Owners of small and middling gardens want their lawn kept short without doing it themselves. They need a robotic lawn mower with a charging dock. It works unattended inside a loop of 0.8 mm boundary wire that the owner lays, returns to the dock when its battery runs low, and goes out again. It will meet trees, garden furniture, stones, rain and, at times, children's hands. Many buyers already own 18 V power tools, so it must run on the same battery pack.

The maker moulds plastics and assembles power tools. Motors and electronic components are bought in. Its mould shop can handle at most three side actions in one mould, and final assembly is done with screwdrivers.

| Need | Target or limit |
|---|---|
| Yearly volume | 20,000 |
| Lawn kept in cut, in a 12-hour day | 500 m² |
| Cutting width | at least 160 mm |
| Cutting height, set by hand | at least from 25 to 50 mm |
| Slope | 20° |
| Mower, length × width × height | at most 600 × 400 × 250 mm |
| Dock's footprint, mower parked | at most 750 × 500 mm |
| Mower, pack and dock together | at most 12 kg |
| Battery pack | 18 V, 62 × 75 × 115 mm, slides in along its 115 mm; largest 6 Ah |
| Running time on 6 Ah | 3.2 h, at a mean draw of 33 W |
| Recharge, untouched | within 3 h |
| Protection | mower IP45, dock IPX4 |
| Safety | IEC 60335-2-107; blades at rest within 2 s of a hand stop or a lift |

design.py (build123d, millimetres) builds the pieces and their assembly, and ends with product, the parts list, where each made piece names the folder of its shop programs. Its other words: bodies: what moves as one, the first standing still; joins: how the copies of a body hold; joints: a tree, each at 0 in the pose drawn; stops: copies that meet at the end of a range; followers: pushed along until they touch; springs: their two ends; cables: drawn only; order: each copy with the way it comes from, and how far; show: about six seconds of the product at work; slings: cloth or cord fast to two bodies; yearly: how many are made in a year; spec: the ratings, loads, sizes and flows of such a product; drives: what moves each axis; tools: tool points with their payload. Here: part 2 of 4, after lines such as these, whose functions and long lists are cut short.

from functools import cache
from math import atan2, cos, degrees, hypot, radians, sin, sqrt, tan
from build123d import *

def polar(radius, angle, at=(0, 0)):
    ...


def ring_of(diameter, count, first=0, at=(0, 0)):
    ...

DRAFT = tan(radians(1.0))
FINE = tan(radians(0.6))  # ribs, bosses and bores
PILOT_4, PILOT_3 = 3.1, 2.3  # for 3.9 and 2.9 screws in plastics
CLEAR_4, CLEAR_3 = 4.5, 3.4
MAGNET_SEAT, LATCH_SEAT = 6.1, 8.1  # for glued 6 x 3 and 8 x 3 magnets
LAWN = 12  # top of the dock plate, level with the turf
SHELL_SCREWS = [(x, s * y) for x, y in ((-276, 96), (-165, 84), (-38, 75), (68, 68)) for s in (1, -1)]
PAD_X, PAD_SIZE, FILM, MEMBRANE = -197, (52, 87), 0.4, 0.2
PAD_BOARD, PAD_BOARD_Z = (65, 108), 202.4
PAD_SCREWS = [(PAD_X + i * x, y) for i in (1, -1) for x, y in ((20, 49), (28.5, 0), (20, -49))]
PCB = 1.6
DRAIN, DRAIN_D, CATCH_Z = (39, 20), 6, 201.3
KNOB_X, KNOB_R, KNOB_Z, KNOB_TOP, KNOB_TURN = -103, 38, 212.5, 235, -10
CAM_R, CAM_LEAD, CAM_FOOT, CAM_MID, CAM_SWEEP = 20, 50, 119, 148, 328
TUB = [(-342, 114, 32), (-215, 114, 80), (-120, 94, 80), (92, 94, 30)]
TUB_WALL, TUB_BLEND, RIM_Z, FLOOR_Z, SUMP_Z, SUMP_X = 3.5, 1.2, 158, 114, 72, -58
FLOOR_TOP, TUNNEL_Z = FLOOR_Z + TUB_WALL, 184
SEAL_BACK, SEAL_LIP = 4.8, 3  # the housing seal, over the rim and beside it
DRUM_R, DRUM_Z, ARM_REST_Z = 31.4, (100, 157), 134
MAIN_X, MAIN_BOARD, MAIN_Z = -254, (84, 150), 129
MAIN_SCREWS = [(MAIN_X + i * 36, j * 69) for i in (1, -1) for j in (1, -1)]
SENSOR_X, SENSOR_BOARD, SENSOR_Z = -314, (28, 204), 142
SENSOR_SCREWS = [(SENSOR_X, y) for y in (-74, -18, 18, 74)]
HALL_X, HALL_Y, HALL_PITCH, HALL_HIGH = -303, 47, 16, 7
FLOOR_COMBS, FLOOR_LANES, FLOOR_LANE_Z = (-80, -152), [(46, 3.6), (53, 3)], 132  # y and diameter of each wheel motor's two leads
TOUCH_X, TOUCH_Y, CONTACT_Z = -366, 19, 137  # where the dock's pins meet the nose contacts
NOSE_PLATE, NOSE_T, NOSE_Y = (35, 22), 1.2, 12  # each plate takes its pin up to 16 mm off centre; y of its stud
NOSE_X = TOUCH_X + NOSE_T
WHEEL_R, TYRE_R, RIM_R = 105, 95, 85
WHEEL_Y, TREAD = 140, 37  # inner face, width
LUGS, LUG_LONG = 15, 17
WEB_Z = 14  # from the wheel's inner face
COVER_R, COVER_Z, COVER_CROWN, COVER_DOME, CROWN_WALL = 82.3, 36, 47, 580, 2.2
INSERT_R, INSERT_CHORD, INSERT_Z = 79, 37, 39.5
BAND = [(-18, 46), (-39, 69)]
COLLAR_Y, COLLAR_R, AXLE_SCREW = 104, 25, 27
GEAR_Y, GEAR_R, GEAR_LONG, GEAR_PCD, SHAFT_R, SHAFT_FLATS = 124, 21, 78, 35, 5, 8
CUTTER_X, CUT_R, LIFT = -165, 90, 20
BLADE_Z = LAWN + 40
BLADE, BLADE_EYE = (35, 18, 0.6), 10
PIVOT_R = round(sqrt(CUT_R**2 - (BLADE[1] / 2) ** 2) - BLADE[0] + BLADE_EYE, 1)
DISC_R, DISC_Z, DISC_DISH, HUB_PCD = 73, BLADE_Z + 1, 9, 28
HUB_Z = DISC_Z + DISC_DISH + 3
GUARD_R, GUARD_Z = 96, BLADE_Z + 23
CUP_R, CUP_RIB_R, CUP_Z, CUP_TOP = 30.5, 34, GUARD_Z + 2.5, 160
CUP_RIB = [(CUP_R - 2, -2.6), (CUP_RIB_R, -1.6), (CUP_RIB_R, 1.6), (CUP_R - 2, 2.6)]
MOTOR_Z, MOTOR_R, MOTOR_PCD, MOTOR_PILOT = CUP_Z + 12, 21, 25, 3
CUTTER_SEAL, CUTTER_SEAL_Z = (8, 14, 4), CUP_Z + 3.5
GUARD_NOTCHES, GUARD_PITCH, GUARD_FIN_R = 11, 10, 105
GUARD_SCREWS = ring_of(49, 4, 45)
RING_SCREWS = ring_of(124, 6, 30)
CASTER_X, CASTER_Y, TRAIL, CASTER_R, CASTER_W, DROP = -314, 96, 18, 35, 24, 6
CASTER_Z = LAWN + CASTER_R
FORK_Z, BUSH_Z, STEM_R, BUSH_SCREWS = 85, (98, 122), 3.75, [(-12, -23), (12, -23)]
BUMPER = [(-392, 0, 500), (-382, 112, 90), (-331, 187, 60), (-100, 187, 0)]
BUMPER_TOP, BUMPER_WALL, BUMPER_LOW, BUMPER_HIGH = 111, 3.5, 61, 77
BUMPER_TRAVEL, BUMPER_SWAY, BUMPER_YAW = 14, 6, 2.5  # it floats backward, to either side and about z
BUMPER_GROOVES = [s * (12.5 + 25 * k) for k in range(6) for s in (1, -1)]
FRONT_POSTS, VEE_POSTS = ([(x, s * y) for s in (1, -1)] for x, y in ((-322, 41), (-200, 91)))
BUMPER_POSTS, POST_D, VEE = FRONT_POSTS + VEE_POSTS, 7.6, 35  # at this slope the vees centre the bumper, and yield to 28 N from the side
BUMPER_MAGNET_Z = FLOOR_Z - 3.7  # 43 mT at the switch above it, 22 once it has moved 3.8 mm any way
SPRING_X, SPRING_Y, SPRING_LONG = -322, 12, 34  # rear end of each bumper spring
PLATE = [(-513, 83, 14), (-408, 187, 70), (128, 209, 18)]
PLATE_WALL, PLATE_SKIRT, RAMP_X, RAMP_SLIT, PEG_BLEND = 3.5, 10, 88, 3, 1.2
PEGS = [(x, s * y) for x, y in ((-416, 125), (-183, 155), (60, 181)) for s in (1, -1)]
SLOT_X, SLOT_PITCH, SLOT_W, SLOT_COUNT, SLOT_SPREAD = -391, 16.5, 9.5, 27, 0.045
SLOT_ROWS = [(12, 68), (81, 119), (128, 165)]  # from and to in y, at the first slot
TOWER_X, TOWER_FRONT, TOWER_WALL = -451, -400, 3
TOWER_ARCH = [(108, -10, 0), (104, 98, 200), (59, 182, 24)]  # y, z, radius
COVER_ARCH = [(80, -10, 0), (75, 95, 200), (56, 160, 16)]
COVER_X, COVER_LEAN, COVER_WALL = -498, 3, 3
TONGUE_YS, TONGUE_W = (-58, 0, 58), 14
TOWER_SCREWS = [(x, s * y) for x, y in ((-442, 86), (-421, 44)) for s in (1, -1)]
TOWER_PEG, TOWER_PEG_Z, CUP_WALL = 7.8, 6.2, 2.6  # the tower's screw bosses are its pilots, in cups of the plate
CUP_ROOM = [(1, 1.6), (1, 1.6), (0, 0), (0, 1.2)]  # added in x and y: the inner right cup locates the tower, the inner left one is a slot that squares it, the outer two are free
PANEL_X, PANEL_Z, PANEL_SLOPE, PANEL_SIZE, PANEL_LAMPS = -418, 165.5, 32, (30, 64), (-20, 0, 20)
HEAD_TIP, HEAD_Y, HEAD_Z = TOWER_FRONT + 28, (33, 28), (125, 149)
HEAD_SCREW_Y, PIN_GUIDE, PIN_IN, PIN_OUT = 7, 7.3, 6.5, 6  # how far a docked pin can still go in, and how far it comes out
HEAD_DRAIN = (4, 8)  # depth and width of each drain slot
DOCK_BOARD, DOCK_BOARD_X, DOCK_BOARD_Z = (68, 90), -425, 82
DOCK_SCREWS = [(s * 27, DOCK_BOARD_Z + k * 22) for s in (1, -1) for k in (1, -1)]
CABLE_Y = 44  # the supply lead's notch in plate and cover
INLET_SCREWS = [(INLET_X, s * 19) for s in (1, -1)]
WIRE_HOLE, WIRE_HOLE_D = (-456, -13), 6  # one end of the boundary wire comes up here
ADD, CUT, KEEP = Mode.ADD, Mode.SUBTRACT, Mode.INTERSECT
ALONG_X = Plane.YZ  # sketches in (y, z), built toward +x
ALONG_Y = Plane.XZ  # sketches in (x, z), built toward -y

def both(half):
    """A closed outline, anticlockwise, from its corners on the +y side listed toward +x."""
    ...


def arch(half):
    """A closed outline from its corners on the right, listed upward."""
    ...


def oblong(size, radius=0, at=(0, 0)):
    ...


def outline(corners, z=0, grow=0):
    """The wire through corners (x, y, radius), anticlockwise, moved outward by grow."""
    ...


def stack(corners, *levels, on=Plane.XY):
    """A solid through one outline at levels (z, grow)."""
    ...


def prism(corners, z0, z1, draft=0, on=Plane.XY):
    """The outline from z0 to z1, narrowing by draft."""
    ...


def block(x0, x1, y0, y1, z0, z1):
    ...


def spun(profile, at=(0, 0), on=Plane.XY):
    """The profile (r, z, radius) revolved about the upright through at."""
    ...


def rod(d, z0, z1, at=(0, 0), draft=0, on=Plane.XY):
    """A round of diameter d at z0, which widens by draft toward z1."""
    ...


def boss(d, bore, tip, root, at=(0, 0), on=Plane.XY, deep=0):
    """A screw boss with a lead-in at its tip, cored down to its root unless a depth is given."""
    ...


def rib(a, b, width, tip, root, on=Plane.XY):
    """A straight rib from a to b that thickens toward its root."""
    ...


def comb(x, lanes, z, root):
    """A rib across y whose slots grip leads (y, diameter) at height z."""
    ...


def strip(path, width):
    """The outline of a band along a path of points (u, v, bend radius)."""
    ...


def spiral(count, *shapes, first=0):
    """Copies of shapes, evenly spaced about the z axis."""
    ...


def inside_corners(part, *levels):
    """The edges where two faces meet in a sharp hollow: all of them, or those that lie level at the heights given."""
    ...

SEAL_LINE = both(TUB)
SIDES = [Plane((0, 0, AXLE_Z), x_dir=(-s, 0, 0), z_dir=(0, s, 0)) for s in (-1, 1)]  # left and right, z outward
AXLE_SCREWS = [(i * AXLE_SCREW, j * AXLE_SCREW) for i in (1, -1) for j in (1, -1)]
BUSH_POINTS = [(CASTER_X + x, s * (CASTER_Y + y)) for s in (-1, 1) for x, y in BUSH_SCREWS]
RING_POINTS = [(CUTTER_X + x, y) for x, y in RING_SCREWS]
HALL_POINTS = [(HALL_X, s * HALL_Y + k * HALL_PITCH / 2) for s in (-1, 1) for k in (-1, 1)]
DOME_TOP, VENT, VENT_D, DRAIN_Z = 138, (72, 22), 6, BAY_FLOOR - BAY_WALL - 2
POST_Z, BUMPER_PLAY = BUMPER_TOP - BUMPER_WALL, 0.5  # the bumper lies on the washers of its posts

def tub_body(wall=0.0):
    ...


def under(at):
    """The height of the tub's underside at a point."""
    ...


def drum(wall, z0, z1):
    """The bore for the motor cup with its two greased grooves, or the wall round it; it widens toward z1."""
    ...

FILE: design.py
@cache
def make_tub():
    middle = FLOOR_Z + TUB_WALL / 2
    blind = [(at, FLOOR_Z, FLOOR_Z + deep) for points, deep in ((BUSH_POINTS, 11), (RING_POINTS, 10)) for at in points] + [(at, POST_Z, FLOOR_Z + 7) for at in BUMPER_POSTS]
    with BuildPart() as tub:
        add(tub_body())
        add(tub_body(TUB_WALL), mode=CUT)
        # tunnels for the shell's screws
        add([rod(14.6, TUNNEL_Z, under(at) + 1, at, FINE) for at in SHELL_SCREWS])
        # guide drum
        add([drum(2.4, end, middle) for end in DRUM_Z])
        # closed domes over the caster stems, collars for the axle housings; these and the walls carry the loads, and are blended
        add([spun([(0, middle), (10.6, middle), (10.1, DOME_TOP + 3, 3), (0, DOME_TOP + 3)], (CASTER_X, s * CASTER_Y)) for s in (1, -1)])
        add([rod(2 * COLLAR_R + 7.4, COLLAR_Y, 92, draft=FINE, on=side) for side in SIDES])
        fillet(inside_corners(tub.part), TUB_BLEND)
        add(prism(oblong((20, 11.2), 0, (CUTTER_X + DRUM_R, 0)), ARM_REST_Z, DRUM_Z[1] + 1, -DRAFT), mode=CUT)  # the cup's arm runs in this slot
        add(rod(DRAIN_D + 5, DRAIN_Z, SUMP_Z + 2, DRAIN, FINE))  # it carries the battery bay's drain outside
        # ribs from the drum to the walls, low ones under the main board and a grid in the sump
        ribs = [rib(polar(DRUM_R + 1.2, a, (CUTTER_X, 0)), polar(140, a, (CUTTER_X, 0)), 2.2, FLOOR_TOP + 10, middle) for a in (60, 120, 240, 300)]
        ribs += [rib((-345, y), (CUTTER_X - DRUM_R + 8, y), 2.2, FLOOR_TOP + 4, middle) for y in (-27, 27)] + [rib((MAIN_X, -116), (MAIN_X, 116), 2.2, FLOOR_TOP + 4, middle)]
        ribs += [rib((x, -96), (x, 96), 2.2, SUMP_Z + 7, SUMP_Z + 2) for x in (0, 26, 52)] + [rib((0, y), (94, y), 2.2, SUMP_Z + 7, SUMP_Z + 2) for y in (-46, 0, 46)]
        add([r & tub_body(TUB_WALL / 2) for r in ribs])
        add(spun([(0, middle), (9.5, middle), (9.5, CAM_FOOT), (6.8, CAM_FOOT), (6.6, 137), (6, 138), (0, 138)], (KNOB_X, 0)))
        # blind bosses for the screws from below
        add([rod(7.8, top + 2, middle, at, FINE) for at, _, top in blind])
        # the bumper's posts, the rings that it slides under, and a pocket for the end of each of its springs
        add([rod(POST_D, POST_Z, middle, at, FINE) for at in BUMPER_POSTS] + [boss(26, 22.8, BUMPER_TOP + BUMPER_PLAY, middle, at) for at in BUMPER_POSTS])
        add(rib((SPRING_X + 1.1, -SPRING_Y - 5), (SPRING_X + 1.1, SPRING_Y + 5), 2.2, 104.5, middle))
        add([rib((SPRING_X - 4, y), (SPRING_X + 7, y), 1.6, 104.7, middle) for s in (1, -1) for y in (s * SPRING_Y - 5.4, s * SPRING_Y + 5.4)])
        # combs hold the wheel motors' leads clear of the cam and the cup
        add([comb(x, [(s * y, d) for y, d in FLOOR_LANES], FLOOR_LANE_Z, middle) for x in FLOOR_COMBS for s in (1, -1)])
        # bosses for boards and sensors
        add([boss(6, PILOT_3, z, middle, at) for points, z in ((MAIN_SCREWS, MAIN_Z), (SENSOR_SCREWS, SENSOR_Z), (HALL_POINTS, FLOOR_TOP + HALL_HIGH)) for at in points])
        # bosses for the axle housings, seats for the nose contacts
        add([boss(7.8, PILOT_4, COLLAR_Y, 92, at, side) for side in SIDES for at in AXLE_SCREWS])
        wall, (low, high) = TUB[0][0] + 2, (CONTACT_Z + s * NOSE_PLATE[1] / 2 for s in (-1, 1))
        add(rib((0, low), (0, high), 2 * TOUCH_Y - NOSE_PLATE[0] - 0.3, TOUCH_X + 0.2, wall, ALONG_X))  # it parts the contacts and keeps them from turning
        for s in (1, -1):  # a boss and ribs back each contact, which is the end stop for the dock's head
            add([rod(11, NOSE_X, wall, (s * NOSE_Y, CONTACT_Z), FINE, ALONG_X), rib((s * NOSE_Y, CONTACT_Z), (s * 34, CONTACT_Z), 1.8, NOSE_X, wall, ALONG_X)])
            add([rib((s * y, low), (s * y, high), 1.8, NOSE_X, wall, ALONG_X) for y in (24, 34)])
        add([spun([(0, under(at) - 1), (4.8 + FINE * (TUNNEL_Z - under(at)), under(at) - 1), (4.8, TUNNEL_Z - 3), (CLEAR_4 / 2, TUNNEL_Z - 3), (CLEAR_4 / 2, TUNNEL_Z + 1), (0, TUNNEL_Z + 1)], at) for at in SHELL_SCREWS], mode=CUT)
        for end in DRUM_Z:
            add(drum(0, middle, end), mode=CUT)
        add([rod(8.4, 135.5, FLOOR_Z - 1, (KNOB_X, 0), 0.05), rod(VENT_D, SUMP_Z - 1, SUMP_Z + 5, VENT), rod(DRAIN_D, SUMP_Z - 1, DRAIN_Z + 1, DRAIN, FINE)], mode=CUT)
        add([spun([(0, FLOOR_Z - 1), (8.5, FLOOR_Z - 1), (7.1, FLOOR_Z + 0.5), (6.8, DOME_TOP), (0, DOME_TOP)], (CASTER_X, s * CASTER_Y)) for s in (1, -1)], mode=CUT)
        add([rod(PILOT_4, z, top, at, -FINE) for at, z, top in blind], mode=CUT)
        add([spun([(0, 85), (COLLAR_R - 0.05, 85), (COLLAR_R + 0.1, COLLAR_Y - 2.6), (COLLAR_R + 1.45, COLLAR_Y - 2.6), (COLLAR_R + 1.45, COLLAR_Y - 0.4), (COLLAR_R + 1.85, COLLAR_Y), (0, COLLAR_Y)], on=side) for side in SIDES], mode=CUT)
        add([spun([(0, NOSE_X - 1), (4.15, NOSE_X - 1), (4.15, NOSE_X + 0.8), (2.45, NOSE_X + 0.8), (2.12, -335), (0, -335)], (s * NOSE_Y, CONTACT_Z), ALONG_X) for s in (1, -1)], mode=CUT)  # stud holes, with glands for the sealing washers
    return tub.part


def make_housing_seal():
    """A channel of soft closed-cell EPDM sponge whose lips grip the tub's rim; the shell's rib sinks into its back."""
    top = RIM_Z + SEAL_BACK
    with BuildPart() as seal:
        add(stack(SEAL_LINE, (RIM_Z - 5, SEAL_LIP), (top - 1.5, SEAL_LIP), (top, SEAL_LIP - 1.5)))
        add(stack(SEAL_LINE, (RIM_Z - 6, -TUB_WALL - SEAL_LIP), (top - 1.5, -TUB_WALL - SEAL_LIP), (top + 1, -TUB_WALL - SEAL_LIP + 2.5)), mode=CUT)
        add(stack(SEAL_LINE, (RIM_Z - 6, -0.35), (RIM_Z, 0)) - stack(SEAL_LINE, (RIM_Z - 7, 0.17 - TUB_WALL), (RIM_Z + 1, -TUB_WALL)), mode=CUT)
    return seal.part


BUMPER_EDGE = [(-420, 40), (-90, 40), (-90, BUMPER_LOW), (-315, BUMPER_LOW, 60), (-358, BUMPER_HIGH, 40), (-420, BUMPER_HIGH)]
BUMPER_END = [(-119.8, 40), (-80, 40), (-80, 120), (-143.5, 120), (-122.5, 84.5)]  # clear of the tyres wherever the bumper floats; its lower part leans 3.5 degrees, for the mould's halves to shut on
BUMPER_OPENING = [(-291, 59, 6), (-350, 59, 6), (-350, 118, 20), (-322, 152, 30), (-230, 152, 6), (-227, 73, 6), (-187, 73, 6), (-184, 152, 6), (-90, 152, 0)]


@cache
def bumper_body(wall=0.0):
    with BuildPart() as body:
        add(stack(both(BUMPER), (50, 0.6 - wall), (BUMPER_TOP - wall, -0.5 - wall)))
        fillet([e for e in body.edges().group_by(Axis.Z)[-1] if e.center().X < -110], 5 - wall)
        for s in (1, -1):  # the scoop at each end
            scoop = Solid.make_loft([ALONG_Y * outline([(-152 - wall + 1.5 * k, 87 - wall - 4 * k, 4 + wall), (-90, 87 - wall - 4 * k), (-90, 120), (-174 - wall - 2 * k, 120)], -s * (y - wall)) for k, y in ((0, 181), (1, 190 + wall))], ruled=True)
            add(scoop.rotate(Axis((0, s * 181, 87), (1, 0, 0)), s), mode=CUT)
    return body.part


def post_window(at, vee):
    """The room for one post. The springs draw the rear pair into vees, which centre the bumper and turn a push from the side into travel."""
    r = POST_D / 2 + 0.07
    front, side, apex = -r - BUMPER_TRAVEL, r + BUMPER_SWAY, r / cos(radians(VEE))
    mouth = apex - side * tan(radians(VEE))
    rear = [(mouth, -side, 2), (apex, 0, 3), (mouth, side, 2)] if vee else [(r + 1, -side, 3), (r + 1, side, 3)]
    return Pos(*at) * prism([(front, -side, 3), *rear, (front, side, 3)], BUMPER_TOP - BUMPER_WALL - 1, BUMPER_TOP + 1)


@cache
def make_bumper():
    low = BUMPER_TOP - BUMPER_WALL
    with BuildPart() as bumper:
        add(bumper_body())
        add(bumper_body(BUMPER_WALL), mode=CUT)
        add(prism(BUMPER_EDGE, -190, 190, on=ALONG_Y), mode=CUT)
        add(prism(BUMPER_END, -190, 190, on=ALONG_Y), mode=CUT)
        add(prism(both(BUMPER_OPENING), low - 1, BUMPER_TOP + 1), mode=CUT)
        add(Compound([block(-400, -335, y - 0.7, y + 0.7, 55, 115) for y in BUMPER_GROOVES]).cut(bumper_body(0.8)), mode=CUT)
        # a tooth behind each groove but the outermost two combs the grass; its back leaves the casters room to swivel
        combs = bumper_body(BUMPER_WALL / 2) - stack(both(BUMPER), (50, 0), (BUMPER_TOP, -16))
        add(combs.intersect(Compound([rib((-400, y), (-340, y), 1.6, BUMPER_HIGH - 6, BUMPER_TOP) for y in BUMPER_GROOVES if abs(y) < 120])).solids())
        # windows for the posts, one with tongues for the springs, pockets for the magnets
        add([post_window(at, at in VEE_POSTS) for at in BUMPER_POSTS], mode=CUT)
        x, side, tongue = SPRING_X - SPRING_LONG, SPRING_Y + BUMPER_SWAY + 6.5, 8
        add(prism([(x, -side, 2), (SPRING_X + 9, -side, 2), (SPRING_X + 9, side, 2), (x, side, 2)], low - 1, BUMPER_TOP + 1), mode=CUT)
        for s in (1, -1):
            add(prism([(x - 1, s * SPRING_Y - 2.9), (x + tongue, s * SPRING_Y - 2.4, 1.5), (x + tongue, s * SPRING_Y + 2.4, 1.5), (x - 1, s * SPRING_Y + 2.9)], low, BUMPER_TOP))
            add(rod(9, BUMPER_MAGNET_Z + 3, BUMPER_TOP - 1, (HALL_X, s * HALL_Y), DRAFT))
            add(rod(MAGNET_SEAT, BUMPER_MAGNET_Z, FLOOR_Z, (HALL_X, s * HALL_Y)), mode=CUT)
    return bumper.part


# ---------------------------------------------------------------- drive wheels; z points outward along the axle

def shaft_end(z0, z1, play=0):
    return rod(2 * SHAFT_R + play, z0, z1) & block(-8, 8, -(SHAFT_FLATS + play) / 2, (SHAFT_FLATS + play) / 2, z0, z1)


def rim_beads(play=0.0):
    """Four short beads round the rim that keep the tyre on, or their pockets."""
    z, crown, long = WEB_Z + 3, RIM_R + BEAD, 12 + play
    ring = spun([(RIM_R - 1, z - 2.1), (crown - 0.05, z - 1.7), (crown, z), (crown - 0.05, z + 1.7), (RIM_R - 1, z + 2.1)])
    return spiral(4, ring & block(0, WHEEL_R, -long, long, 0, TREAD), first=45)


BEAD = 1.3
HUB_END = WEB_Z + 20
BARB_Z, BARBS = 31.5, 4
WHEEL_BLEND, WHEEL_SPRUE, SPRUE_D = 1.2, (26, 0), 4


@cache
def make_wheel():
    with BuildPart() as wheel:
        add(spun([(0, WEB_Z), (COVER_R + 0.1, WEB_Z, WHEEL_BLEND), (COVER_R + 0.3, 0), (RIM_R - 0.2, 0), (RIM_R, WEB_Z + 3), (RIM_R - 0.2, COVER_Z), (COVER_R + 0.7, COVER_Z), (COVER_R + 0.3, COVER_Z - 0.5), (COVER_R + 0.1, WEB_Z + 3), (8.2, WEB_Z + 3), (8, HUB_END), (0, HUB_END)]))
        add(spiral(8, rib((7.5, 0), (COVER_R + 1, 0), 2, WEB_Z + 13, WEB_Z + 1), first=22.5) + spiral(8, rib((45, 0), (COVER_R - 6, 0), 2, WEB_Z + 12, WEB_Z + 1)))
        add(spun([(44, WEB_Z + 1), (46.2, WEB_Z + 1), (46, WEB_Z + 12), (44.2, WEB_Z + 12)]))
        add(rod(SPRUE_D, COVER_Z, WEB_Z + 1, WHEEL_SPRUE, FINE))  # the sprue's stub, which the cover hides
        fillet([e for e in inside_corners(wheel.part) if e.center().Z < WEB_Z + 10], WHEEL_BLEND)
        add(spiral(6, stack(oblong((3, 4), 0.8, (RIM_R, 0)), (1, -0.2), (WEB_Z + 3, 0), (COVER_Z - 1, -0.2))))  # keys for the tyre
        add(rim_beads())
        add(spiral(BARBS, prism([(COVER_R + 1, BARB_Z), (COVER_R + 1, BARB_Z + 3.5), (COVER_R + 0.1, BARB_Z + 3.5), (COVER_R - 1.1, BARB_Z + 0.6), (COVER_R - 1.1, BARB_Z)], -5, 5, on=ALONG_Y)))
        add(spiral(BARBS, block(COVER_R - 4, COVER_R + 2, -6, 6, WEB_Z - 2, WEB_Z + 5) & rod(2 * COVER_R + 0.2, 0, 30)), mode=CUT)
        add(shaft_end(WEB_Z - 1, HUB_END + 1, 0.1), mode=CUT)
        add(spun([(0, WEB_Z), (SHAFT_R + 0.5, WEB_Z), (SHAFT_R, WEB_Z + 0.5), (0, WEB_Z + 0.5)]) & block(-8, 8, -4.05, 4.05, 0, 40), mode=CUT)
    return wheel.part


@cache
def make_tyre():
    with BuildPart() as tyre:
        add(spun([(RIM_R - 0.5, 0), (TYRE_R - 0.6, 0, 1), (TYRE_R - 0.6, TREAD, 1), (RIM_R - 0.5, TREAD), (RIM_R - 0.3, WEB_Z + 3)]))
        for row, (edge, way) in enumerate(((TREAD, -1), (0, 1))):
            lug = prism([(TYRE_R - 3, -5.8), (WHEEL_R - 0.05, -3.2), (WHEEL_R - 0.05, 3.2), (TYRE_R - 3, 5.8)], edge, edge + way * (LUG_LONG + 3))
            lug &= prism([(88, edge), (108, edge), (108, edge + way * (LUG_LONG - 5)), (101, edge + way * LUG_LONG), (88, edge + way * (LUG_LONG + 3))][::way], -8, 8, on=ALONG_Y)
            add(spiral(LUGS, lug, first=90 - row * 180 / LUGS))
        bar = spun([(TYRE_R - 3, 0), (TYRE_R + 0.7, 0, 0.8), (TYRE_R + 0.7, TREAD, 0.8), (TYRE_R - 3, TREAD)]) & prism([(0, 0), polar(110, -4.4), polar(110, 4.4)], -1, TREAD + 1)
        add(spiral(2 * LUGS, bar, first=90))  # each lug stands on a bar across the tread
        add(spiral(6, block(RIM_R - 2, RIM_R + 1.5, -2, 2, -1, TREAD + 1)), mode=CUT)
        add(rim_beads(0.5), mode=CUT)
    return tyre.part


def dome(down=0.0, foot=27):
    """The cover's domed body, or one that lies deeper inside it."""
    ball = Pos(0, 0, COVER_CROWN - COVER_DOME) * Rot(90, 0, 0) * Solid.make_sphere(COVER_DOME - down)
    return ball & rod(180, foot, COVER_CROWN + 1)


def lens(z0, z1, grow=0.0, slope=0.0):
    """The outline of one insert, widening upward."""
    corners = [(INSERT_CHORD, -42, 3), (INSERT_CHORD + 30, -73), (100, -73), (100, 73), (INSERT_CHORD + 30, 73), (INSERT_CHORD, 42, 3)]
    return stack(corners, (z0, grow), (z1, grow + slope * (z1 - z0))) & Rot(0, 0, 180) * rod(2 * (INSERT_R + grow), z0, z1, draft=slope / 6)


INSERT_PEGS, STUD, STUD_HEAD = [(46, -36), (46, 36), (70, 0)], 2.8, (5.4, 1.1)  # heat-staked studs


@cache
def cover_body(wall=0.0):
    (u0, v0), (u1, v1) = BAND
    half = [(-u1 + 14, -v1 - 15), (-u0, -v0, 4), (-u0, v0, 4), (-u1 + 14, v1 + 15)]
    with BuildPart() as body:
        add(dome(wall, 27 - wall))
        add(spun([(0, 20), (COVER_R - 1.3 - wall + 0.3, 20), (COVER_R - 1.3 - wall, 50), (0, 50)]) if wall else
            spun([(0, 28), (COVER_R - 1.5, 28), (COVER_R - 0.5, 30.2), (COVER_R - 0.5, BARB_Z - 0.05), (COVER_R - 1.2, BARB_Z - 0.05), (COVER_R - 1.2, COVER_Z), (RIM_R - 0.7, COVER_Z), (RIM_R - 0.8, COVER_Z + 2.5, 1), (COVER_R - 2, COVER_CROWN - 4), (COVER_R - 2, 50), (0, 50)]), mode=KEEP)
        add(spiral(2, lens(INSERT_Z - wall, 50, 0.3 + 0.7 * wall, 0.6)), mode=CUT)
        band = stack(half + [(-u, -v, *r) for u, v, *r in half], (36, -3.5 + wall), (49, 1.7 + wall)) & rod(2 * (75 + wall), 36, 49, draft=0.2)
        add(band - dome(2.4 + wall), mode=CUT)
    return body.part


@cache
def make_wheel_cover():
    with BuildPart() as cover:
        add(cover_body())
        add(cover_body(CROWN_WALL), mode=CUT)
        fillet([e for e in inside_corners(cover.part) if 80 < e.length < 100 and abs((e @ 0.5).Y) < 1 and not cover.part.is_inside(e @ 0.5 - (0, 0, 1))], CROWN_WALL / 2)  # under the crown's folds
        fillet(inside_corners(cover.part, COVER_Z, INSERT_Z - CROWN_WALL), CROWN_WALL / 2)  # both sides of the skirt's root
        add(spiral(2, *[rod(STUD + 0.15, 35, 41, at) for at in INSERT_PEGS]), mode=CUT)
    return cover.part


@cache
def make_wheel_insert(staked=True):
    top, back, (head, high) = INSERT_Z + 1.6, INSERT_Z - 2.2, STUD_HEAD
    with BuildPart() as insert:
        add(lens(INSERT_Z, top + 0.5))
        grooves = [Rot(0, 0, 10) * prism([(k * 5 - 1.6, top + 0.6), (k * 5, top - 0.1), (k * 5 + 1.6, top + 0.6)], 10, 100, on=ALONG_X) for k in range(-14, 11)]
        add(grooves, mode=CUT)
        add([rod(STUD, INSERT_Z + 0.5, back, at, -FINE) for at in INSERT_PEGS])
        add([rod(head, back, back - high, at) if staked else rod(STUD - 0.06, back, back - high * (head / (STUD - 0.1)) ** 2, at, -FINE) for at in INSERT_PEGS])
    return insert.part


BEARING_Y, SPACER = GEAR_Y + 2, (16.6, 18.8, 10)  # bore, diameter and length of the ring that sets the bearings' centres 15 mm apart
NECK_Y = BEARING_Y + 10 + SPACER[2]
SEAL_Y, SEAT_R, NECK_R = NECK_Y + 1.5, 9.5, 8.3  # seats for two 6800 bearings and a 10 x 19 x 5 seal
HOUSING_END = SEAL_Y + 5.5
HOUSING_BORE = [(SEAT_R + 0.5, GEAR_Y), (SEAT_R, GEAR_Y + 0.5), (SEAT_R, NECK_Y), (NECK_R, NECK_Y), (NECK_R, SEAL_Y), (SEAT_R, SEAL_Y), (SEAT_R, HOUSING_END - 0.5), (SEAT_R + 0.5, HOUSING_END)]


@cache
def make_axle_housing():
    with BuildPart() as housing:
        add(prism(oblong((2 * AXLE_SCREW + 12,) * 2, 6), COLLAR_Y, COLLAR_Y + 3, DRAFT))
        add(spun([(0, COLLAR_Y - 9), (COLLAR_R - 0.9, COLLAR_Y - 9), (COLLAR_R - 0.3, COLLAR_Y - 8), (COLLAR_R - 0.2, COLLAR_Y), (COLLAR_R - 0.2, COLLAR_Y + 3), (COLLAR_R - 0.6, GEAR_Y + 3, 1.5), (12.4, GEAR_Y + 3, 0.5), (12.1, HOUSING_END), (0, HOUSING_END)]))
        add(spun([(0, COLLAR_Y - 10), (GEAR_R + 1.2, COLLAR_Y - 10), (GEAR_R + 0.5, GEAR_Y, 0.4), *HOUSING_BORE, (0, HOUSING_END)]), mode=CUT)
        add([rod(CLEAR_4, COLLAR_Y - 1, COLLAR_Y + 4, at) for at in AXLE_SCREWS] + [rod(CLEAR_4, GEAR_Y - 1, GEAR_Y + 4, at) for at in ring_of(GEAR_PCD, 4)], mode=CUT)
    return housing.part


SHAFT_TIP = WHEEL_Y + HUB_END  # the wheel's screw tightens on steel

def make_gearmotor():
    back = GEAR_Y - GEAR_LONG
    with BuildPart() as case:
        add(spun([(0, back), (GEAR_R - 1, back, 2), (GEAR_R - 1, back + 36), (GEAR_R - 2, back + 36), (GEAR_R - 2, back + 38), (GEAR_R, back + 38), (GEAR_R, GEAR_Y, 0.6), (9.48, GEAR_Y), (9.48, BEARING_Y), (8.2, BEARING_Y), (8.2, GEAR_Y + 1), (5.05, GEAR_Y + 1), (5.05, GEAR_Y - 14), (0, GEAR_Y - 14)]))
        add([rod(4, GEAR_Y - 9, GEAR_Y, at) for at in ring_of(GEAR_PCD, 4)], mode=CUT)
    return case.part


def make_wheel_shaft():
    with BuildPart() as shaft:
        add(rod(2 * SHAFT_R, GEAR_Y - 13.9, WHEEL_Y + WEB_Z))
        add(shaft_end(WHEEL_Y + WEB_Z, SHAFT_TIP))
        chamfer(shaft.edges().group_by(Axis.Z)[-1], 0.5)
        add(rod(5, SHAFT_TIP - 14, SHAFT_TIP), mode=CUT)
    return shaft.part


# ---------------------------------------------------------------- cutter, about its own axis

LIP = 1.3  # the bellows' lips as squeezed
TOE_X, TOE_R = KNOB_X - CUTTER_X - CAM_R, 3


@cache
def make_motor_cup():
    taper = FINE * (CUP_TOP - CUP_Z)
    arm_z = ARM_REST_Z + LIFT
    toe_z = CAM_MID + TOE_R * hypot(1, CAM_LEAD / (6.283 * CAM_R))
    seat, shoulder, mouth, floor = CUTTER_SEAL[1] / 2, CUTTER_SEAL_Z + CUTTER_SEAL[2], CUTTER_SEAL_Z - 0.4, MOTOR_Z - MOTOR_PILOT - 0.2
    bore = [(8.05, MOTOR_Z), (8.05, floor), (5.5, floor), (5.5, shoulder), (seat, shoulder), (seat, mouth + 0.4), (seat + 0.4, mouth)]  # for the motor's pilot and the shaft's lip seal
    with BuildPart() as cup:
        add(spun([(CUP_R - taper - 2.3, CUP_Z + LIP), (CUP_R - taper, CUP_Z + LIP), (CUP_R, CUP_TOP), (CUP_R - 2.4, CUP_TOP), (CUP_R - taper - 2.4, MOTOR_Z, 1.2), *bore, (9.1, mouth), (9.2, MOTOR_Z - 3, 0.4), (CUP_R - taper - 2.4, MOTOR_Z - 3, 1.2)]))
        add(spiral(2, stack(CUP_RIB, (CUP_Z + LIP, -0.6), (CUP_Z + 4, 0), (CUP_TOP, 0)), first=90))  # guide ribs
        fillet([e for e in inside_corners(cup.part) if e.center().Z > MOTOR_Z], 1)
        add([rod(6, CUP_Z, MOTOR_Z - 1.5, at, FINE) for at in GUARD_SCREWS])
        # the arm whose toe rests on the cam
        add(prism([(CUP_R - 1, -5), (TOE_X + 3.5, -3.2, 2), (TOE_X + 3.5, 3.2, 2), (CUP_R - 1, 5)], CUP_TOP, arm_z, FINE))
        add(spun([(0, toe_z - TOE_R), (TOE_R, toe_z - TOE_R, TOE_R - 0.001), (TOE_R, arm_z + 1), (0, arm_z + 1)], (TOE_X, 0)))
        add([prism([(CUP_R + 1, -2.4), (TOE_X + 1.3, -1.2), (TOE_X + 1.3, 1.2), (CUP_R + 1, 2.4)], CUP_TOP + 1, arm_z + 2.2, FINE), rod(2, toe_z - 0.5, arm_z + 3, (TOE_X, 0))], mode=CUT)
        add([spun(oblong((2.7, 3), 0, (18.2, MOTOR_Z))), rod(19.8, MOTOR_Z - 1.15, MOTOR_Z + 1)], mode=CUT)  # O-rings of 34 x 2 and 16 x 1.5 shut in the holes of the screws
        add([rod(PILOT_3, CUP_Z, CUP_Z + 10, at, -FINE) for at in GUARD_SCREWS] + [rod(CLEAR_3, MOTOR_Z - 4, MOTOR_Z + 1, at) for at in ring_of(MOTOR_PCD, 4)], mode=CUT)
    return cup.part


MOTOR_TOP = MOTOR_Z + 62


def make_cutter_motor():
    with BuildPart() as case:
        add(spun([(4.05, MOTOR_Z - MOTOR_PILOT), (7.6, MOTOR_Z - MOTOR_PILOT), (8, MOTOR_Z - MOTOR_PILOT + 0.4), (8, MOTOR_Z), (MOTOR_R, MOTOR_Z, 0.8), (MOTOR_R, MOTOR_TOP - 10), (MOTOR_R - 1, MOTOR_TOP - 10), (MOTOR_R - 1, MOTOR_TOP, 2), (0, MOTOR_TOP), (0, MOTOR_TOP - 8), (4.05, MOTOR_TOP - 8)]))
        add([rod(3, MOTOR_Z, MOTOR_Z + 7, at) for at in ring_of(MOTOR_PCD, 4)], mode=CUT)
    return case.part


HUB_TOP, SET_Z, SHAFT_END = CUP_Z + 1.5, HUB_Z + 8.5, HUB_Z - 1  # the shaft bottoms on a shoulder in the hub


def make_cutter_shaft():
    with BuildPart() as shaft:
        add(spun([(0, SHAFT_END), (3.6, SHAFT_END), (3.99, SHAFT_END + 0.4), (3.99, MOTOR_TOP - 8.1), (0, MOTOR_TOP - 8.1)]))
        add(block(3, 5, -4, 4, HUB_Z + 4, HUB_TOP), mode=CUT)
    return shaft.part


HUB = dict(pilot=14, flange=36, boss=18, bore=8, vent=6, spigot=2.5, thick=5, chamfer=0.5, fillet=0.6)
HUB_SCREWS = ring_of(HUB_PCD, 3, 60)


def make_disc_hub():
    h, c = HUB, HUB["chamfer"]
    with BuildPart() as hub:
        add(spun([(h["bore"] / 2, SHAFT_END), (h["vent"] / 2, SHAFT_END), (h["vent"] / 2, HUB_Z - h["spigot"]), (h["pilot"] / 2 - c, HUB_Z - h["spigot"]), (h["pilot"] / 2, HUB_Z - h["spigot"] + c), (h["pilot"] / 2, HUB_Z), (h["flange"] / 2, HUB_Z), (h["flange"] / 2, HUB_Z + h["thick"] - c),
                  (h["flange"] / 2 - c, HUB_Z + h["thick"]), (h["boss"] / 2, HUB_Z + h["thick"], h["fillet"]), (h["boss"] / 2, HUB_TOP - c), (h["boss"] / 2 - c, HUB_TOP), (h["bore"] / 2 + c, HUB_TOP), (h["bore"] / 2, HUB_TOP - c)]))
        add([rod(4, HUB_Z - 1, HUB_Z + 6, at) for at in HUB_SCREWS] + [rod(4, 0, 10, (0, SET_Z), on=ALONG_X)], mode=CUT)
    return hub.part


PIVOTS = ring_of(2 * PIVOT_R, 3)
DISC_SECTION = [(7.1, DISC_Z + DISC_DISH), (19.5, DISC_Z + DISC_DISH), (24.5, DISC_Z), (DISC_R, DISC_Z)]


@cache
def make_blade_disc(staked=True):
    """The rim of each pocket is heat-staked over its nut, which then stays in when a blade is changed."""
    with BuildPart() as disc:
        add(spun(DISC_SECTION + [(r + 1.8 * (0 < k < 3), z + 3) for k, (r, z) in enumerate(DISC_SECTION)][::-1]))
        add([rod(12, DISC_Z + (7.2 if staked else 7.3), DISC_Z + 2, at, DRAFT) for at in PIVOTS])
        fillet(inside_corners(disc.part), 1.5)  # the dish's folds and the pockets' roots
        add([prism(ring_of(8.1, 6, 0, at), DISC_Z + 3, DISC_Z + (6.2 if staked else 8), -FINE) for at in PIVOTS] + [rod(6.8, DISC_Z + 4, DISC_Z + 8, at) for at in PIVOTS], mode=CUT)
        add([rod(BLADE_SCREW["shoulder"] + 0.1, DISC_Z - 1, DISC_Z + 4, at) for at in PIVOTS] + [rod(CLEAR_4, DISC_Z, HUB_Z + 1, at) for at in HUB_SCREWS], mode=CUT)
    return disc.part


BLADE_BEVEL, BLADE_HOLE = 20, 6.2
BLADE_BLANK = oblong(BLADE[:2], 0.5, (BLADE[0] / 2 - BLADE_EYE, 0))


def make_blade():
    half, thick = BLADE[1] / 2, BLADE[2]
    with BuildPart() as blade:
        add(prism(BLADE_BLANK, 0, thick))
        add(rod(BLADE_HOLE, -1, 1), mode=CUT)
        run = thick / tan(radians(BLADE_BEVEL))
        add([prism([(s * half, 0), (s * (half + 1), 1), (s * (half - run), 1), (s * (half - run), thick)][::s], -20, 40, on=ALONG_X) for s in (1, -1)], mode=CUT)
    return blade.part


BLADE_SCREW = dict(head=11, high=2.2, shoulder=6, grip=4.2, d=4, long=7, neck=3.1, relief=1.1, socket=2.5, deep=1.8)


def make_blade_screw():
    """Its shoulder passes through blade and disc, and is tightened on the nut at z = 0: no plastic is clamped, and the blade keeps 0.6 of play."""
    b = BLADE_SCREW
    with BuildPart() as screw:
        add(spun([(0, -b["long"]), (b["d"] / 2 - 0.45, -b["long"]), (b["d"] / 2, 0.45 - b["long"]), (b["d"] / 2, -b["relief"]), (b["neck"] / 2, -b["relief"]), (b["neck"] / 2, 0),
                  (b["shoulder"] / 2, 0), (b["shoulder"] / 2, b["grip"]), (b["head"] / 2, b["grip"]), (b["head"] / 2, b["grip"] + b["high"] - 1), (b["head"] / 2 - 2, b["grip"] + b["high"]), (0, b["grip"] + b["high"])]))
        add(prism(ring_of(b["socket"] / cos(radians(30)), 6), b["grip"] + b["high"] - b["deep"], 9), mode=CUT)
    return screw.part


GUARD_SECTION = [(20.6, HUB_Z + 2), (20.8, GUARD_Z + 1.25), (68, GUARD_Z + 1.25, 6), (GUARD_R - 1.5, GUARD_Z - 8, 3), (GUARD_R - 1, BLADE_Z - 5)]


def guard_notches():
    """They let the grass in at the front, and no finger."""
    notch = prism([(-4.2, BLADE_Z - 6), (4.2, BLADE_Z - 6), (3.7, BLADE_Z + 7, 2), (-3.7, BLADE_Z + 7, 2)], 88, 100, on=ALONG_X)
    return [Rot(0, 0, 180 + GUARD_PITCH * (k - (GUARD_NOTCHES - 1) / 2)) * notch for k in range(GUARD_NOTCHES)]


@cache
def make_blade_guard():
    with BuildPart() as guard:
        add(spun([(19.6, HUB_Z + 2), (21.2, HUB_Z + 2), (21.4, GUARD_Z), (67.6, GUARD_Z, 6), (GUARD_R - 2.8, GUARD_Z - 9, 2), (GUARD_R - 2.4, BLADE_Z - 5), (GUARD_R, BLADE_Z - 5), (GUARD_R - 0.4, GUARD_Z - 7.2, 4), (68, CUP_Z, 8), (19.8, CUP_Z)]))
        add(guard_notches(), mode=CUT)
        # a fin on each tooth takes the stones that pass under the bumper: 21 MPa at the wheels' peak thrust
        fin = prism([(GUARD_R - 1.2, BLADE_Z - 5), (GUARD_FIN_R, BLADE_Z - 5), (GUARD_FIN_R - 0.4, BLADE_Z + 9, 4), (GUARD_R - 6, GUARD_Z - 6), (GUARD_R - 1.7, GUARD_Z - 9)], -3, 3, on=ALONG_Y) & rib((80, 0), (115, 0), 2, GUARD_Z, BLADE_Z - 6)
        add([Rot(0, 0, 180 + GUARD_PITCH * (k - GUARD_NOTCHES / 2)) * fin for k in range(GUARD_NOTCHES + 1)])
        add(spun([(19.8, CUP_Z), (21.4, CUP_Z), (21.35, CUP_Z + 1.8), (20.9, CUP_Z + 2.3), (19.85, CUP_Z + 2.3)]))  # its pilot between the cup's bosses
        add([rod(CLEAR_3, GUARD_Z - 1, CUP_Z + 1, at) for at in GUARD_SCREWS], mode=CUT)
        add([rod(9, BLADE_Z, CUP_Z + 1, (0, y)) for x, y in SHELL_SCREWS if x == CUTTER_X], mode=CUT)  # a driver reaches two shell screws through these
    return guard.part


BELLOWS_WALL, BELLOWS_LIP, FLANKS = 1, 1.6, 7  # at 40 Shore it resists with 2 N at most, and the carrier weighs 7.7 N
FOLD_Z = [CUP_Z + BELLOWS_WALL / 2 + (FLOOR_Z - CUP_Z - BELLOWS_WALL) * k / FLANKS for k in range(FLANKS + 1)]
FOLDS = [(29, FOLD_Z[0]), (54, FOLD_Z[0], 0.4), *[((51.3, 36.7)[k % 2], FOLD_Z[k], 0.4) for k in range(1, FLANKS)], (34, FOLD_Z[-1], 0.4), (53, FOLD_Z[-1])]


def make_bellows():
    with BuildPart() as bellows:
        add(spun(strip(FOLDS, BELLOWS_WALL)))
        add([spun(oblong((wide, BELLOWS_LIP), 0, (r, z))) for wide, r, z in ((2.8, 29.2, CUP_Z + BELLOWS_LIP / 2), (4, 54, FLOOR_Z - BELLOWS_LIP / 2))])
    return bellows.part


RING_Z = FLOOR_Z - LIP - 2.4


def make_clamp_ring():
    """Its land squeezes the bellows' lip until its bosses meet the tub; the skirt stiffens it between the screws."""
    land = [(55.2, FLOOR_Z - LIP - 0.5), (55, FLOOR_Z - LIP), (53, FLOOR_Z - LIP), (52.8, FLOOR_Z - LIP - 0.5)]
    with BuildPart() as ring:
        add(spun([(51.5, RING_Z), (53.9, RING_Z), (54.1, RING_Z - 6), (56, RING_Z - 6), (56.2, RING_Z), (59, RING_Z), (59.05, FLOOR_Z), (56.4, FLOOR_Z), (56.4, land[0][1]), *land, (51.5, land[0][1])]))
        add([rod(10.6, RING_Z, FLOOR_Z, at, DRAFT) for at in RING_SCREWS])
        add([rod(CLEAR_4, RING_Z - 1, FLOOR_Z + 1, at) for at in RING_SCREWS], mode=CUT)
    return ring.part


# ---------------------------------------------------------------- casters, about the stem

FORK_SIDE = [(TRAIL - 8, CASTER_Z - 8, 7), (TRAIL + 11, CASTER_Z - 8, 7), (14, FORK_Z + 3, 4), (-11, FORK_Z + 3, 4), (-11.5, FORK_Z - 6)]
FORK_GAP = CASTER_W / 2 + 1.5
FORK_THROAT, FORK_EYE = arch([(FORK_GAP + 0.15, 35, 0), (FORK_GAP - 0.4, FORK_Z, 1.5)]), 6.1
BUSH_BORE, CASTER_BORE, CASTER_HUB = 7.6, 6.1, CASTER_W / 2 + 1
CLIP_Z, STEM_TOP = BUSH_Z[1] + DROP, 134.3  # its magnet gives the lift sensor 23 mT, and 5 when the caster hangs


@cache
def make_caster_fork():
    with BuildPart() as fork:
        add(prism(FORK_SIDE, -20, 20, on=ALONG_Y))
        add(prism(arch([(FORK_GAP + 3.4, 35, 0), (FORK_GAP + 2.85, FORK_Z + 3, 4)]), -20, 40, on=ALONG_X), mode=KEEP)
        add(prism(FORK_THROAT, -20, 40, on=ALONG_X), mode=CUT)
        add(rod(14, BUSH_Z[0], FORK_Z + 2, draft=FINE))
        add(spiral(2, prism([(6, FORK_Z + 2), (FORK_GAP, FORK_Z + 2), (FORK_GAP, FORK_Z + 3), (6, BUSH_Z[0] - 2)], -1, 1, on=ALONG_X)))
        add([spun([(0, FORK_Z), (STEM_R + 0.3, FORK_Z), (STEM_R - 0.09, FORK_Z + 0.5), (STEM_R - 0.09, BUSH_Z[0]), (0, BUSH_Z[0])]), rod(FORK_EYE, -20, 20, (TRAIL, CASTER_Z), on=ALONG_Y)], mode=CUT)
    return fork.part


def make_caster_wheel():
    half = CASTER_W / 2
    side = [(CASTER_BORE / 2 + 0.4, CASTER_HUB), (6, CASTER_HUB), (6.2, 1.5), (CASTER_R - 3.8, 1.5), (CASTER_R - 3.4, half), (CASTER_R - 1.2, half, 1.5)]
    with BuildPart() as wheel:
        add(spun([(CASTER_BORE / 2, 0.4 - CASTER_HUB)] + [(r, -z, *f) for r, z, *f in side] + [(CASTER_R + 0.1, 0, 20)] + side[::-1] + [(CASTER_BORE / 2, CASTER_HUB - 0.4)]))
        add(spiral(6, *[rib((5.5, 0), (CASTER_R - 3, 0), 1.6, s * (half - 2), 0) for s in (1, -1)]))
    return wheel.part


def make_caster_bush():
    with BuildPart() as bush:
        add(spun([(0, BUSH_Z[0]), (6.8, BUSH_Z[0]), (7, FLOOR_Z), (6.9, BUSH_Z[1] - 0.6), (6.4, BUSH_Z[1]), (0, BUSH_Z[1])]))
        (x, y), _ = BUSH_SCREWS
        add(prism([(x - 7, y - 5.5, 4), (-x + 7, y - 5.5, 4), (9, 11, 8), (-9, 11, 8)], FLOOR_Z, FLOOR_Z - 3, DRAFT))
        add([rod(CLEAR_4, FLOOR_Z - 4, FLOOR_Z + 1, at) for at in BUSH_SCREWS], mode=CUT)
        add(spun([(0, BUSH_Z[0]), (BUSH_BORE / 2 + 0.4, BUSH_Z[0]), (BUSH_BORE / 2, BUSH_Z[0] + 0.4), (BUSH_BORE / 2, BUSH_Z[1]), (0, BUSH_Z[1])]), mode=CUT)
    return bush.part


STEM = dict(d=2 * STEM_R - 0.1, head=12, high=2.4, long=STEM_TOP - FORK_Z, groove=6, slot=0.75, at=CLIP_Z - FORK_Z, knurl=(1.5, 11.5))  # knurled where it is pressed into the fork
AXLE = dict(d=5.9, head=9.5, high=2, long=2 * FORK_GAP + 10.5, groove=5, slot=0.75, at=2 * FORK_GAP + 6.9)


def pin_profile(p):
    """A headed pin with a chamfered tip; z = 0 is under its head."""
    return [(0, -p["high"]), (p["head"] / 2 - 0.4, -p["high"]), (p["head"] / 2, 0.4 - p["high"]), (p["head"] / 2, 0), (p["d"] / 2, 0), (p["d"] / 2, p["long"] - 0.5), (p["d"] / 2 - 0.5, p["long"]), (0, p["long"])]


def headed_pin(p):
    with BuildPart() as pin:
        add(spun(pin_profile(p)))
        add(spun([(p["groove"] / 2, p["at"]), (9, p["at"]), (9, p["at"] + p["slot"]), (p["groove"] / 2, p["at"] + p["slot"])]), mode=CUT)  # for a DIN 6799 clip
    return pin.part


def make_caster_stem():
    return headed_pin(STEM)


def make_caster_axle():
    return headed_pin(AXLE)


# ---------------------------------------------------------------- dock

@cache
def plate_body(wall=0.0):
    with BuildPart() as body:
        add(stack(both(PLATE), (-wall, -wall), (2 - 0.4 * wall, -wall - 0.1), (LAWN - wall, -PLATE_SKIRT - 0.4 * wall)))
        if wall:
            fillet(body.edges().group_by(Axis.Z)[-1], wall / 2)
        add(prism([(RAMP_X, LAWN - wall), (140, 1.5 - wall), (140, 20), (RAMP_X, 20)], -220, 220, on=ALONG_Y), mode=CUT)
        r, floor, top = 12 + 0.85 * wall, 3 - 1.1 * wall, LAWN - wall
        mouth = r + 0.1 * (top - floor)
        cup = [(0, floor), (r, floor, 0 if wall else PEG_BLEND), (mouth, top, PEG_BLEND if wall else 0), (mouth + 2, top), (mouth + 2, top + 1), (0, top + 1)]
        add([spun(cup, at) for at in PEGS], mode=CUT)
    return body.part


def slots():
    for k in range(SLOT_COUNT):
        x, out = SLOT_X + k * SLOT_PITCH, k * SLOT_PITCH * SLOT_SPREAD
        for row, (a, b) in enumerate(SLOT_ROWS):
            a, b = a + out * (row > 0), b + out
            if not any(abs(x - px) < 20 and a - 14 < py < b + 14 for px, py in PEGS):
                yield from ((x, s * a, s * b) for s in (1, -1))


def plate_notches():
    """For the supply lead, and for the boundary wire, which runs through the ribs and out under the ramp."""
    return [Pos(0, y) * prism(arch([(3.5, -1, 0), (3, 4, 2.5)]), x0, x1, on=ALONG_X) for x0, x1, y in ((-520, -506, CABLE_Y), (WIRE_HOLE[0], 135, 0))]


def ramp_slit():
    """The wire's channel lies open along the ramp."""
    return stack(oblong((60, RAMP_SLIT), 1.4, (RAMP_X + 30, 0)), (4, 0), (LAWN + 1, 0.15))


def at_tower_screws(d, *levels):
    """A round through levels (z, grow) at each of the tower's screws, drawn out by the room that its cup has."""
    return [stack(oblong((d + x, d + y), (d + x) / 2, at), *levels) if y else spun([(0, levels[0][0]), *[(d / 2 + grow, z) for z, grow in levels], (0, levels[-1][0])], at)
            for at, (x, y) in zip(TOWER_SCREWS, CUP_ROOM)]


def tower_cups():
    return at_tower_screws(TOWER_PEG + 0.2, (TOWER_PEG_Z, 0), (LAWN - 0.5, 0.07), (LAWN, 0.57))


def tower_holes():
    """The screws' holes are slots across the plate, but for the one in the cup that locates."""
    return [prism(oblong((CLEAR_4, CLEAR_4 + y), CLEAR_4 / 2, at), 0, LAWN) for at, (_, y) in zip(TOWER_SCREWS, CUP_ROOM)]


def inlet_pilots():
    return [rod(PILOT_4, LAWN, 0, at, -FINE) for at in INLET_SCREWS]


@cache
def make_dock_plate():
    ceiling = LAWN - PLATE_WALL
    with BuildPart() as room:  # the hollow underside between the ribs
        add(plate_body(PLATE_WALL))
        across = [rib((x, -215), (x, 215), 2.4, -0.01, LAWN) for x in [-480, -432] + [SLOT_X + (3 * k + 1) * SLOT_PITCH - 1 for k in range(10)]]
        along = [rib((-512, s * (y - 121 * SLOT_SPREAD)), (128, s * (y + 519 * SLOT_SPREAD)), 2.4, -0.01, LAWN) for y in (30, 74.5, 103, 152) for s in (1, -1)]
        add(across + along, mode=CUT)
        add(at_tower_screws(TOWER_PEG + 4.8, (TOWER_PEG_Z - CUP_WALL, 0), (LAWN, 0.15)) + [rod(7.8, 0.5, LAWN, at, DRAFT) for at in INLET_SCREWS], mode=CUT)
    with BuildPart() as plate:
        add(plate_body())
        add(plate_notches(), mode=CUT)
        add(room.part, mode=CUT)
        add([*[prism(oblong((SLOT_W, abs(b - a)), 0, (x, (a + b) / 2)), ceiling, LAWN + 1, -DRAFT) for x, a, b in slots()],
             rod(WIRE_HOLE_D, ceiling, LAWN + 1, WIRE_HOLE), *[rod(12, -1, 5, at) for at in PEGS], ramp_slit(),
             *tower_cups(), *tower_holes(), *inlet_pilots(),
             *[prism(oblong((COVER_WALL + 0.7, TONGUE_W + 0.6), 0, (COVER_X + COVER_WALL / 2 + 0.5, y)), ceiling, LAWN + 1, -DRAFT) for y in TONGUE_YS]], mode=CUT)
    return plate.part


def leaning(x, angle):
    """A plane across the dock through x on the floor, whose top leans away from the mower."""
    return Plane((x, 0, 0), x_dir=(0, 1, 0), z_dir=(cos(radians(angle)), 0, sin(radians(angle))))


PANEL_PLANE = Plane((PANEL_X, 0, PANEL_Z), x_dir=(cos(radians(PANEL_SLOPE)), 0, -sin(radians(PANEL_SLOPE))), z_dir=(sin(radians(PANEL_SLOPE)), 0, cos(radians(PANEL_SLOPE))))
PIPE_X, PIPE_HOLE = DOCK_BOARD_X - PCB - 1.5, 3.1


def panel_z(x):
    return PANEL_Z - (x - PANEL_X) * tan(radians(PANEL_SLOPE))


@cache
def tower_body(wall=0.0):
    low = wall / cos(radians(PANEL_SLOPE))
    with BuildPart() as body:
        add(Solid.make_loft([leaning(TOWER_X - 2 * wall, 0) * outline(arch(TOWER_ARCH), 0, -0.95 * wall), leaning(-426, 5) * outline(arch(TOWER_ARCH), -0.5 * wall, -1.5 - wall),
                             leaning(-402, 10) * outline(arch([(58, -10, 0), (52, 95, 200), (40, 173, 14)]), -wall, -0.3 * wall)], ruled=True))
        add(prism([(-444, -5), (TOWER_FRONT + 1, -5), (TOWER_FRONT + 1, panel_z(TOWER_FRONT + 1) - low), (-436.5, panel_z(-436.5) - low), (-444, panel_z(-437) - low)], -45, 45, on=ALONG_Y)
            & stack([(-449, -41.5, 0), (TOWER_FRONT, -36, 4), (TOWER_FRONT, 36, 4), (-449, 41.5, 0)], (-6, -wall), (190, -wall)))
        add(prism([(-470, -20), (-390, -20), (-390, LAWN + wall * 1.2), (-470, LAWN + wall * 0.9)], -120, 120, on=ALONG_Y), mode=CUT)
    return body.part


def tower_pilots():
    return [rod(PILOT_4, TOWER_PEG_Z, LAWN + 5, at, -FINE) for at in TOWER_SCREWS]


# A charging pin: sprung, it stands 12 mm out of the head, and the docked mower pushes it half way in with 4 N
PIN = dict(d=7, nose=17, af=10, thick=2, tail=25, thread=4, stud=7)
COLLAR_X = TOUCH_X - PIN["nose"]
PIN_END, PIN_STOP = COLLAR_X - PIN["thick"] - PIN["tail"], COLLAR_X - PIN["thick"] - PIN_IN


@cache
def make_dock_tower():
    inside = TOWER_FRONT - TOWER_WALL / 2
    with BuildPart() as tower:
        add(tower_body())
        add((stack(arch(TOWER_ARCH), (TOWER_X - 4, -1.25), (TOWER_X + 1, -1.1), on=ALONG_X)) - block(-470, -440, -120, 120, -20, 24))  # the lip that the cover slides over
        add(tower_body(TOWER_WALL), mode=CUT)
        fillet([e for e in inside_corners(tower.part) if e.center().X > TOWER_X + 1 and (e.center().Z < PANEL_Z - 20 or abs(e.center().Y) > 50)], TOWER_WALL / 2)  # along sole, flanks and column
        fillet([e for e in inside_corners(tower.part) if e.center().X > -430 and e.length > 35], 1)  # under the lamps' panel
        add([boss(6, PILOT_3, DOCK_BOARD_X, inside, at, ALONG_X) for at in DOCK_SCREWS])
        add([rod(TOWER_PEG, TOWER_PEG_Z, LAWN + 1, at, FINE) for at in TOWER_SCREWS])
        add([boss(12.6, 9.7, PIN_STOP, inside, (s * TOUCH_Y, CONTACT_Z), ALONG_X) for s in (1, -1)])  # they cup the springs and stop the pins
        add(rod(4, PIN_STOP, inside, (0, CONTACT_Z), DRAFT, ALONG_X))  # the sprue's stub, which the head hides
        add(prism(oblong(PANEL_SIZE, 3), -FILM, 2, on=PANEL_PLANE), mode=CUT)
        add([rod(PIPE_HOLE, 160, 190, (PIPE_X, y)) for y in PANEL_LAMPS] + tower_pilots(), mode=CUT)
        add([rod(d, inside - 3, TOWER_FRONT + 1, (s * y, CONTACT_Z), on=ALONG_X) for d, y in ((PIN_GUIDE, TOUCH_Y), (CLEAR_3, HEAD_SCREW_Y)) for s in (1, -1)], mode=CUT)
    return tower.part


PANEL_FILM, PANEL_WINDOW = oblong((PANEL_SIZE[0] - 0.5, PANEL_SIZE[1] - 0.5), 2.8), 3.6
PANEL_WINDOWS = [((PIPE_X - PANEL_X) / cos(radians(PANEL_SLOPE)), y) for y in PANEL_LAMPS]


def make_dock_film():
    with BuildPart() as film:
        with BuildSketch():
            add(Face(outline(PANEL_FILM)))
            with Locations(PANEL_WINDOWS):
                Circle(PANEL_WINDOW / 2, mode=CUT)
        extrude(amount=FILM)
    return film.part


@cache
def dock_cover_body(wall=0.0):
    with BuildPart() as body:
        add(Solid.make_loft([leaning(TOWER_X - 0.2 + abs(wall), 0) * outline(arch(TOWER_ARCH), 0, 2 - wall), leaning(-460 + 0.35 * wall, 0) * outline(arch(TOWER_ARCH), 0, 1.6 - wall),
                             leaning(COVER_X, -COVER_LEAN) * outline(arch(COVER_ARCH), wall, -0.45 * wall)], ruled=True))
        back = body.faces().sort_by(Axis.X)[0]
        fillet([e for e in back.edges() if e.center().Z > 0], 6 - wall)
    return body.part


@cache
def make_dock_cover():
    foot = LAWN + 0.01
    arrow = [(88.5, 76), (91.5, 76), (91.5, 93), (95.5, 93), (90, 105), (84.5, 93), (88.5, 93)]
    marks = [prism([(s * y, z) for y, z in arrow][::s], -490, -461, on=ALONG_X) for s in (1, -1)]
    marks += [block(-490, -461, s * 83, s * 101, z - 1.2, z + 1.2) for s in (1, -1) for z in (52, 58, 64)]
    with BuildPart() as cover:
        add(dock_cover_body())
        add([mark & dock_cover_body(-0.6) for mark in marks])  # grip ribs and arrows
        add(dock_cover_body(COVER_WALL), mode=CUT)
        add(block(-510, -440, -120, 120, -20, foot) - [block(-510, -490, y - TONGUE_W / 2, y + TONGUE_W / 2, LAWN - 6, LAWN + 1) for y in TONGUE_YS], mode=CUT)
        add(Pos(0, CABLE_Y) * prism(arch([(4, 0, 0), (4, LAWN + 17, 3.9)]), -505, -490, on=ALONG_X), mode=CUT)
    return cover.part


def head_body(wall=0.0):
    middle, high = sum(HEAD_Z) / 2, HEAD_Z[1] - HEAD_Z[0]
    return Solid.make_loft([ALONG_X * outline(oblong((2 * y, high - 1.2 * k), 3, (0, middle)), x, -wall) for k, (x, y) in enumerate(zip((TOWER_FRONT - wall, HEAD_TIP - wall), HEAD_Y))], ruled=True)


def head_notch():
    return prism([(HEAD_TIP - 11, -6), (HEAD_TIP + 1, -7), (HEAD_TIP + 1, 7), (HEAD_TIP - 11, 6)], HEAD_Z[1] - 6, HEAD_Z[1] + 1)


def head_drains():
    """A slot in the lower rim under each pin lets out the rain that falls into the notch"""
    deep, half = HEAD_DRAIN[0], HEAD_DRAIN[1] / 2
    slot = prism([(-1, -half - 0.5), (deep, -half, 1), (deep, half, 1), (-1, half + 0.5)], -1, 3)
    return [Pos(TOWER_FRONT, s * TOUCH_Y, HEAD_Z[0]) * slot for s in (1, -1)]


@cache
def make_charging_head():
    with BuildPart() as head:
        add(head_body())
        add(head_body(2), mode=CUT)
        add([boss(5.6, PILOT_3, TOWER_FRONT, HEAD_TIP - 1, (s * HEAD_SCREW_Y, CONTACT_Z), ALONG_X, 14) for s in (1, -1)])
        add([rod(PIN_GUIDE + 3, COLLAR_X + PIN_OUT, HEAD_TIP - 1, (s * TOUCH_Y, CONTACT_Z), FINE, ALONG_X) for s in (1, -1)])  # guides of the pins
        add([rod(PIN_GUIDE, HEAD_TIP - 1, end, (s * TOUCH_Y, CONTACT_Z), FINE, ALONG_X) for s in (1, -1) for end in (COLLAR_X, HEAD_TIP + 1)], mode=CUT)
        add(head_notch(), mode=CUT)
        add(head_drains(), mode=CUT)
    return head.part


def contact_profile(stud, collar):
    """The charging pin with a stud and a collar of these diameters; z = 0 is the shoulder that its lead's lug is clamped on."""
    r, back = PIN["d"] / 2, PIN["tail"]
    front = back + PIN["thick"]
    tip = front + PIN["nose"]
    return [(0, -PIN["stud"]), (stud / 2 - 0.3, -PIN["stud"]), (stud / 2, 0.4 - PIN["stud"]), (stud / 2, 0), (r, 0), (r, back), (collar / 2, back), (collar / 2, front), (r, front), (r, tip - 1.5), (r - 1.5, tip), (0, tip)]


def make_dock_contact():
    with BuildPart() as pin:
        add(spun(contact_profile(PIN["thread"], PIN["af"] + 2)))
        add(prism(ring_of(PIN["af"] / cos(radians(30)), 6), -10, 60), mode=KEEP)  # a spanner holds it while the nut is tightened
    return pin.part


NOSE_BLANK, STUD_D, STUD_SINK, STUD_LONG = oblong(NOSE_PLATE, 1, (TOUCH_Y - NOSE_Y, 0)), 4, 5.2, 38


def make_nose_contact():
    """A plate about the hole for its stud; z = 0 is the face that the pin meets."""
    with BuildPart() as plate:
        add(prism(NOSE_BLANK, 0, NOSE_T))
        add(spun([(0, 0), (STUD_SINK / 2, 0), (STUD_D / 2, (STUD_SINK - STUD_D) / 2), (STUD_D / 2, NOSE_T), (0, NOSE_T)]), mode=CUT)
    return plate.part


# ---------------------------------------------------------------- boards and springs

DOCK_BOARD_PLANE = Plane((DOCK_BOARD_X, 0, DOCK_BOARD_Z), x_dir=(0, -1, 0), z_dir=(-1, 0, 0))
BOARDS = {  # size, screw holes
    "main": (MAIN_BOARD, [(x - MAIN_X, y) for x, y in MAIN_SCREWS]),
    "sensor": (SENSOR_BOARD, [(x - SENSOR_X, y) for x, y in SENSOR_SCREWS]),
    "keypad": (PAD_BOARD, [(x - PAD_X, y) for x, y in PAD_SCREWS]),
    "dock": (DOCK_BOARD, [(y, z - DOCK_BOARD_Z) for y, z in DOCK_SCREWS]),
}
BOARD_CORNER, BOARD_HOLE = 3, 3.2
PIN_PITCH, PIN_HOLE = 3.96, 1.7  # JST VH header
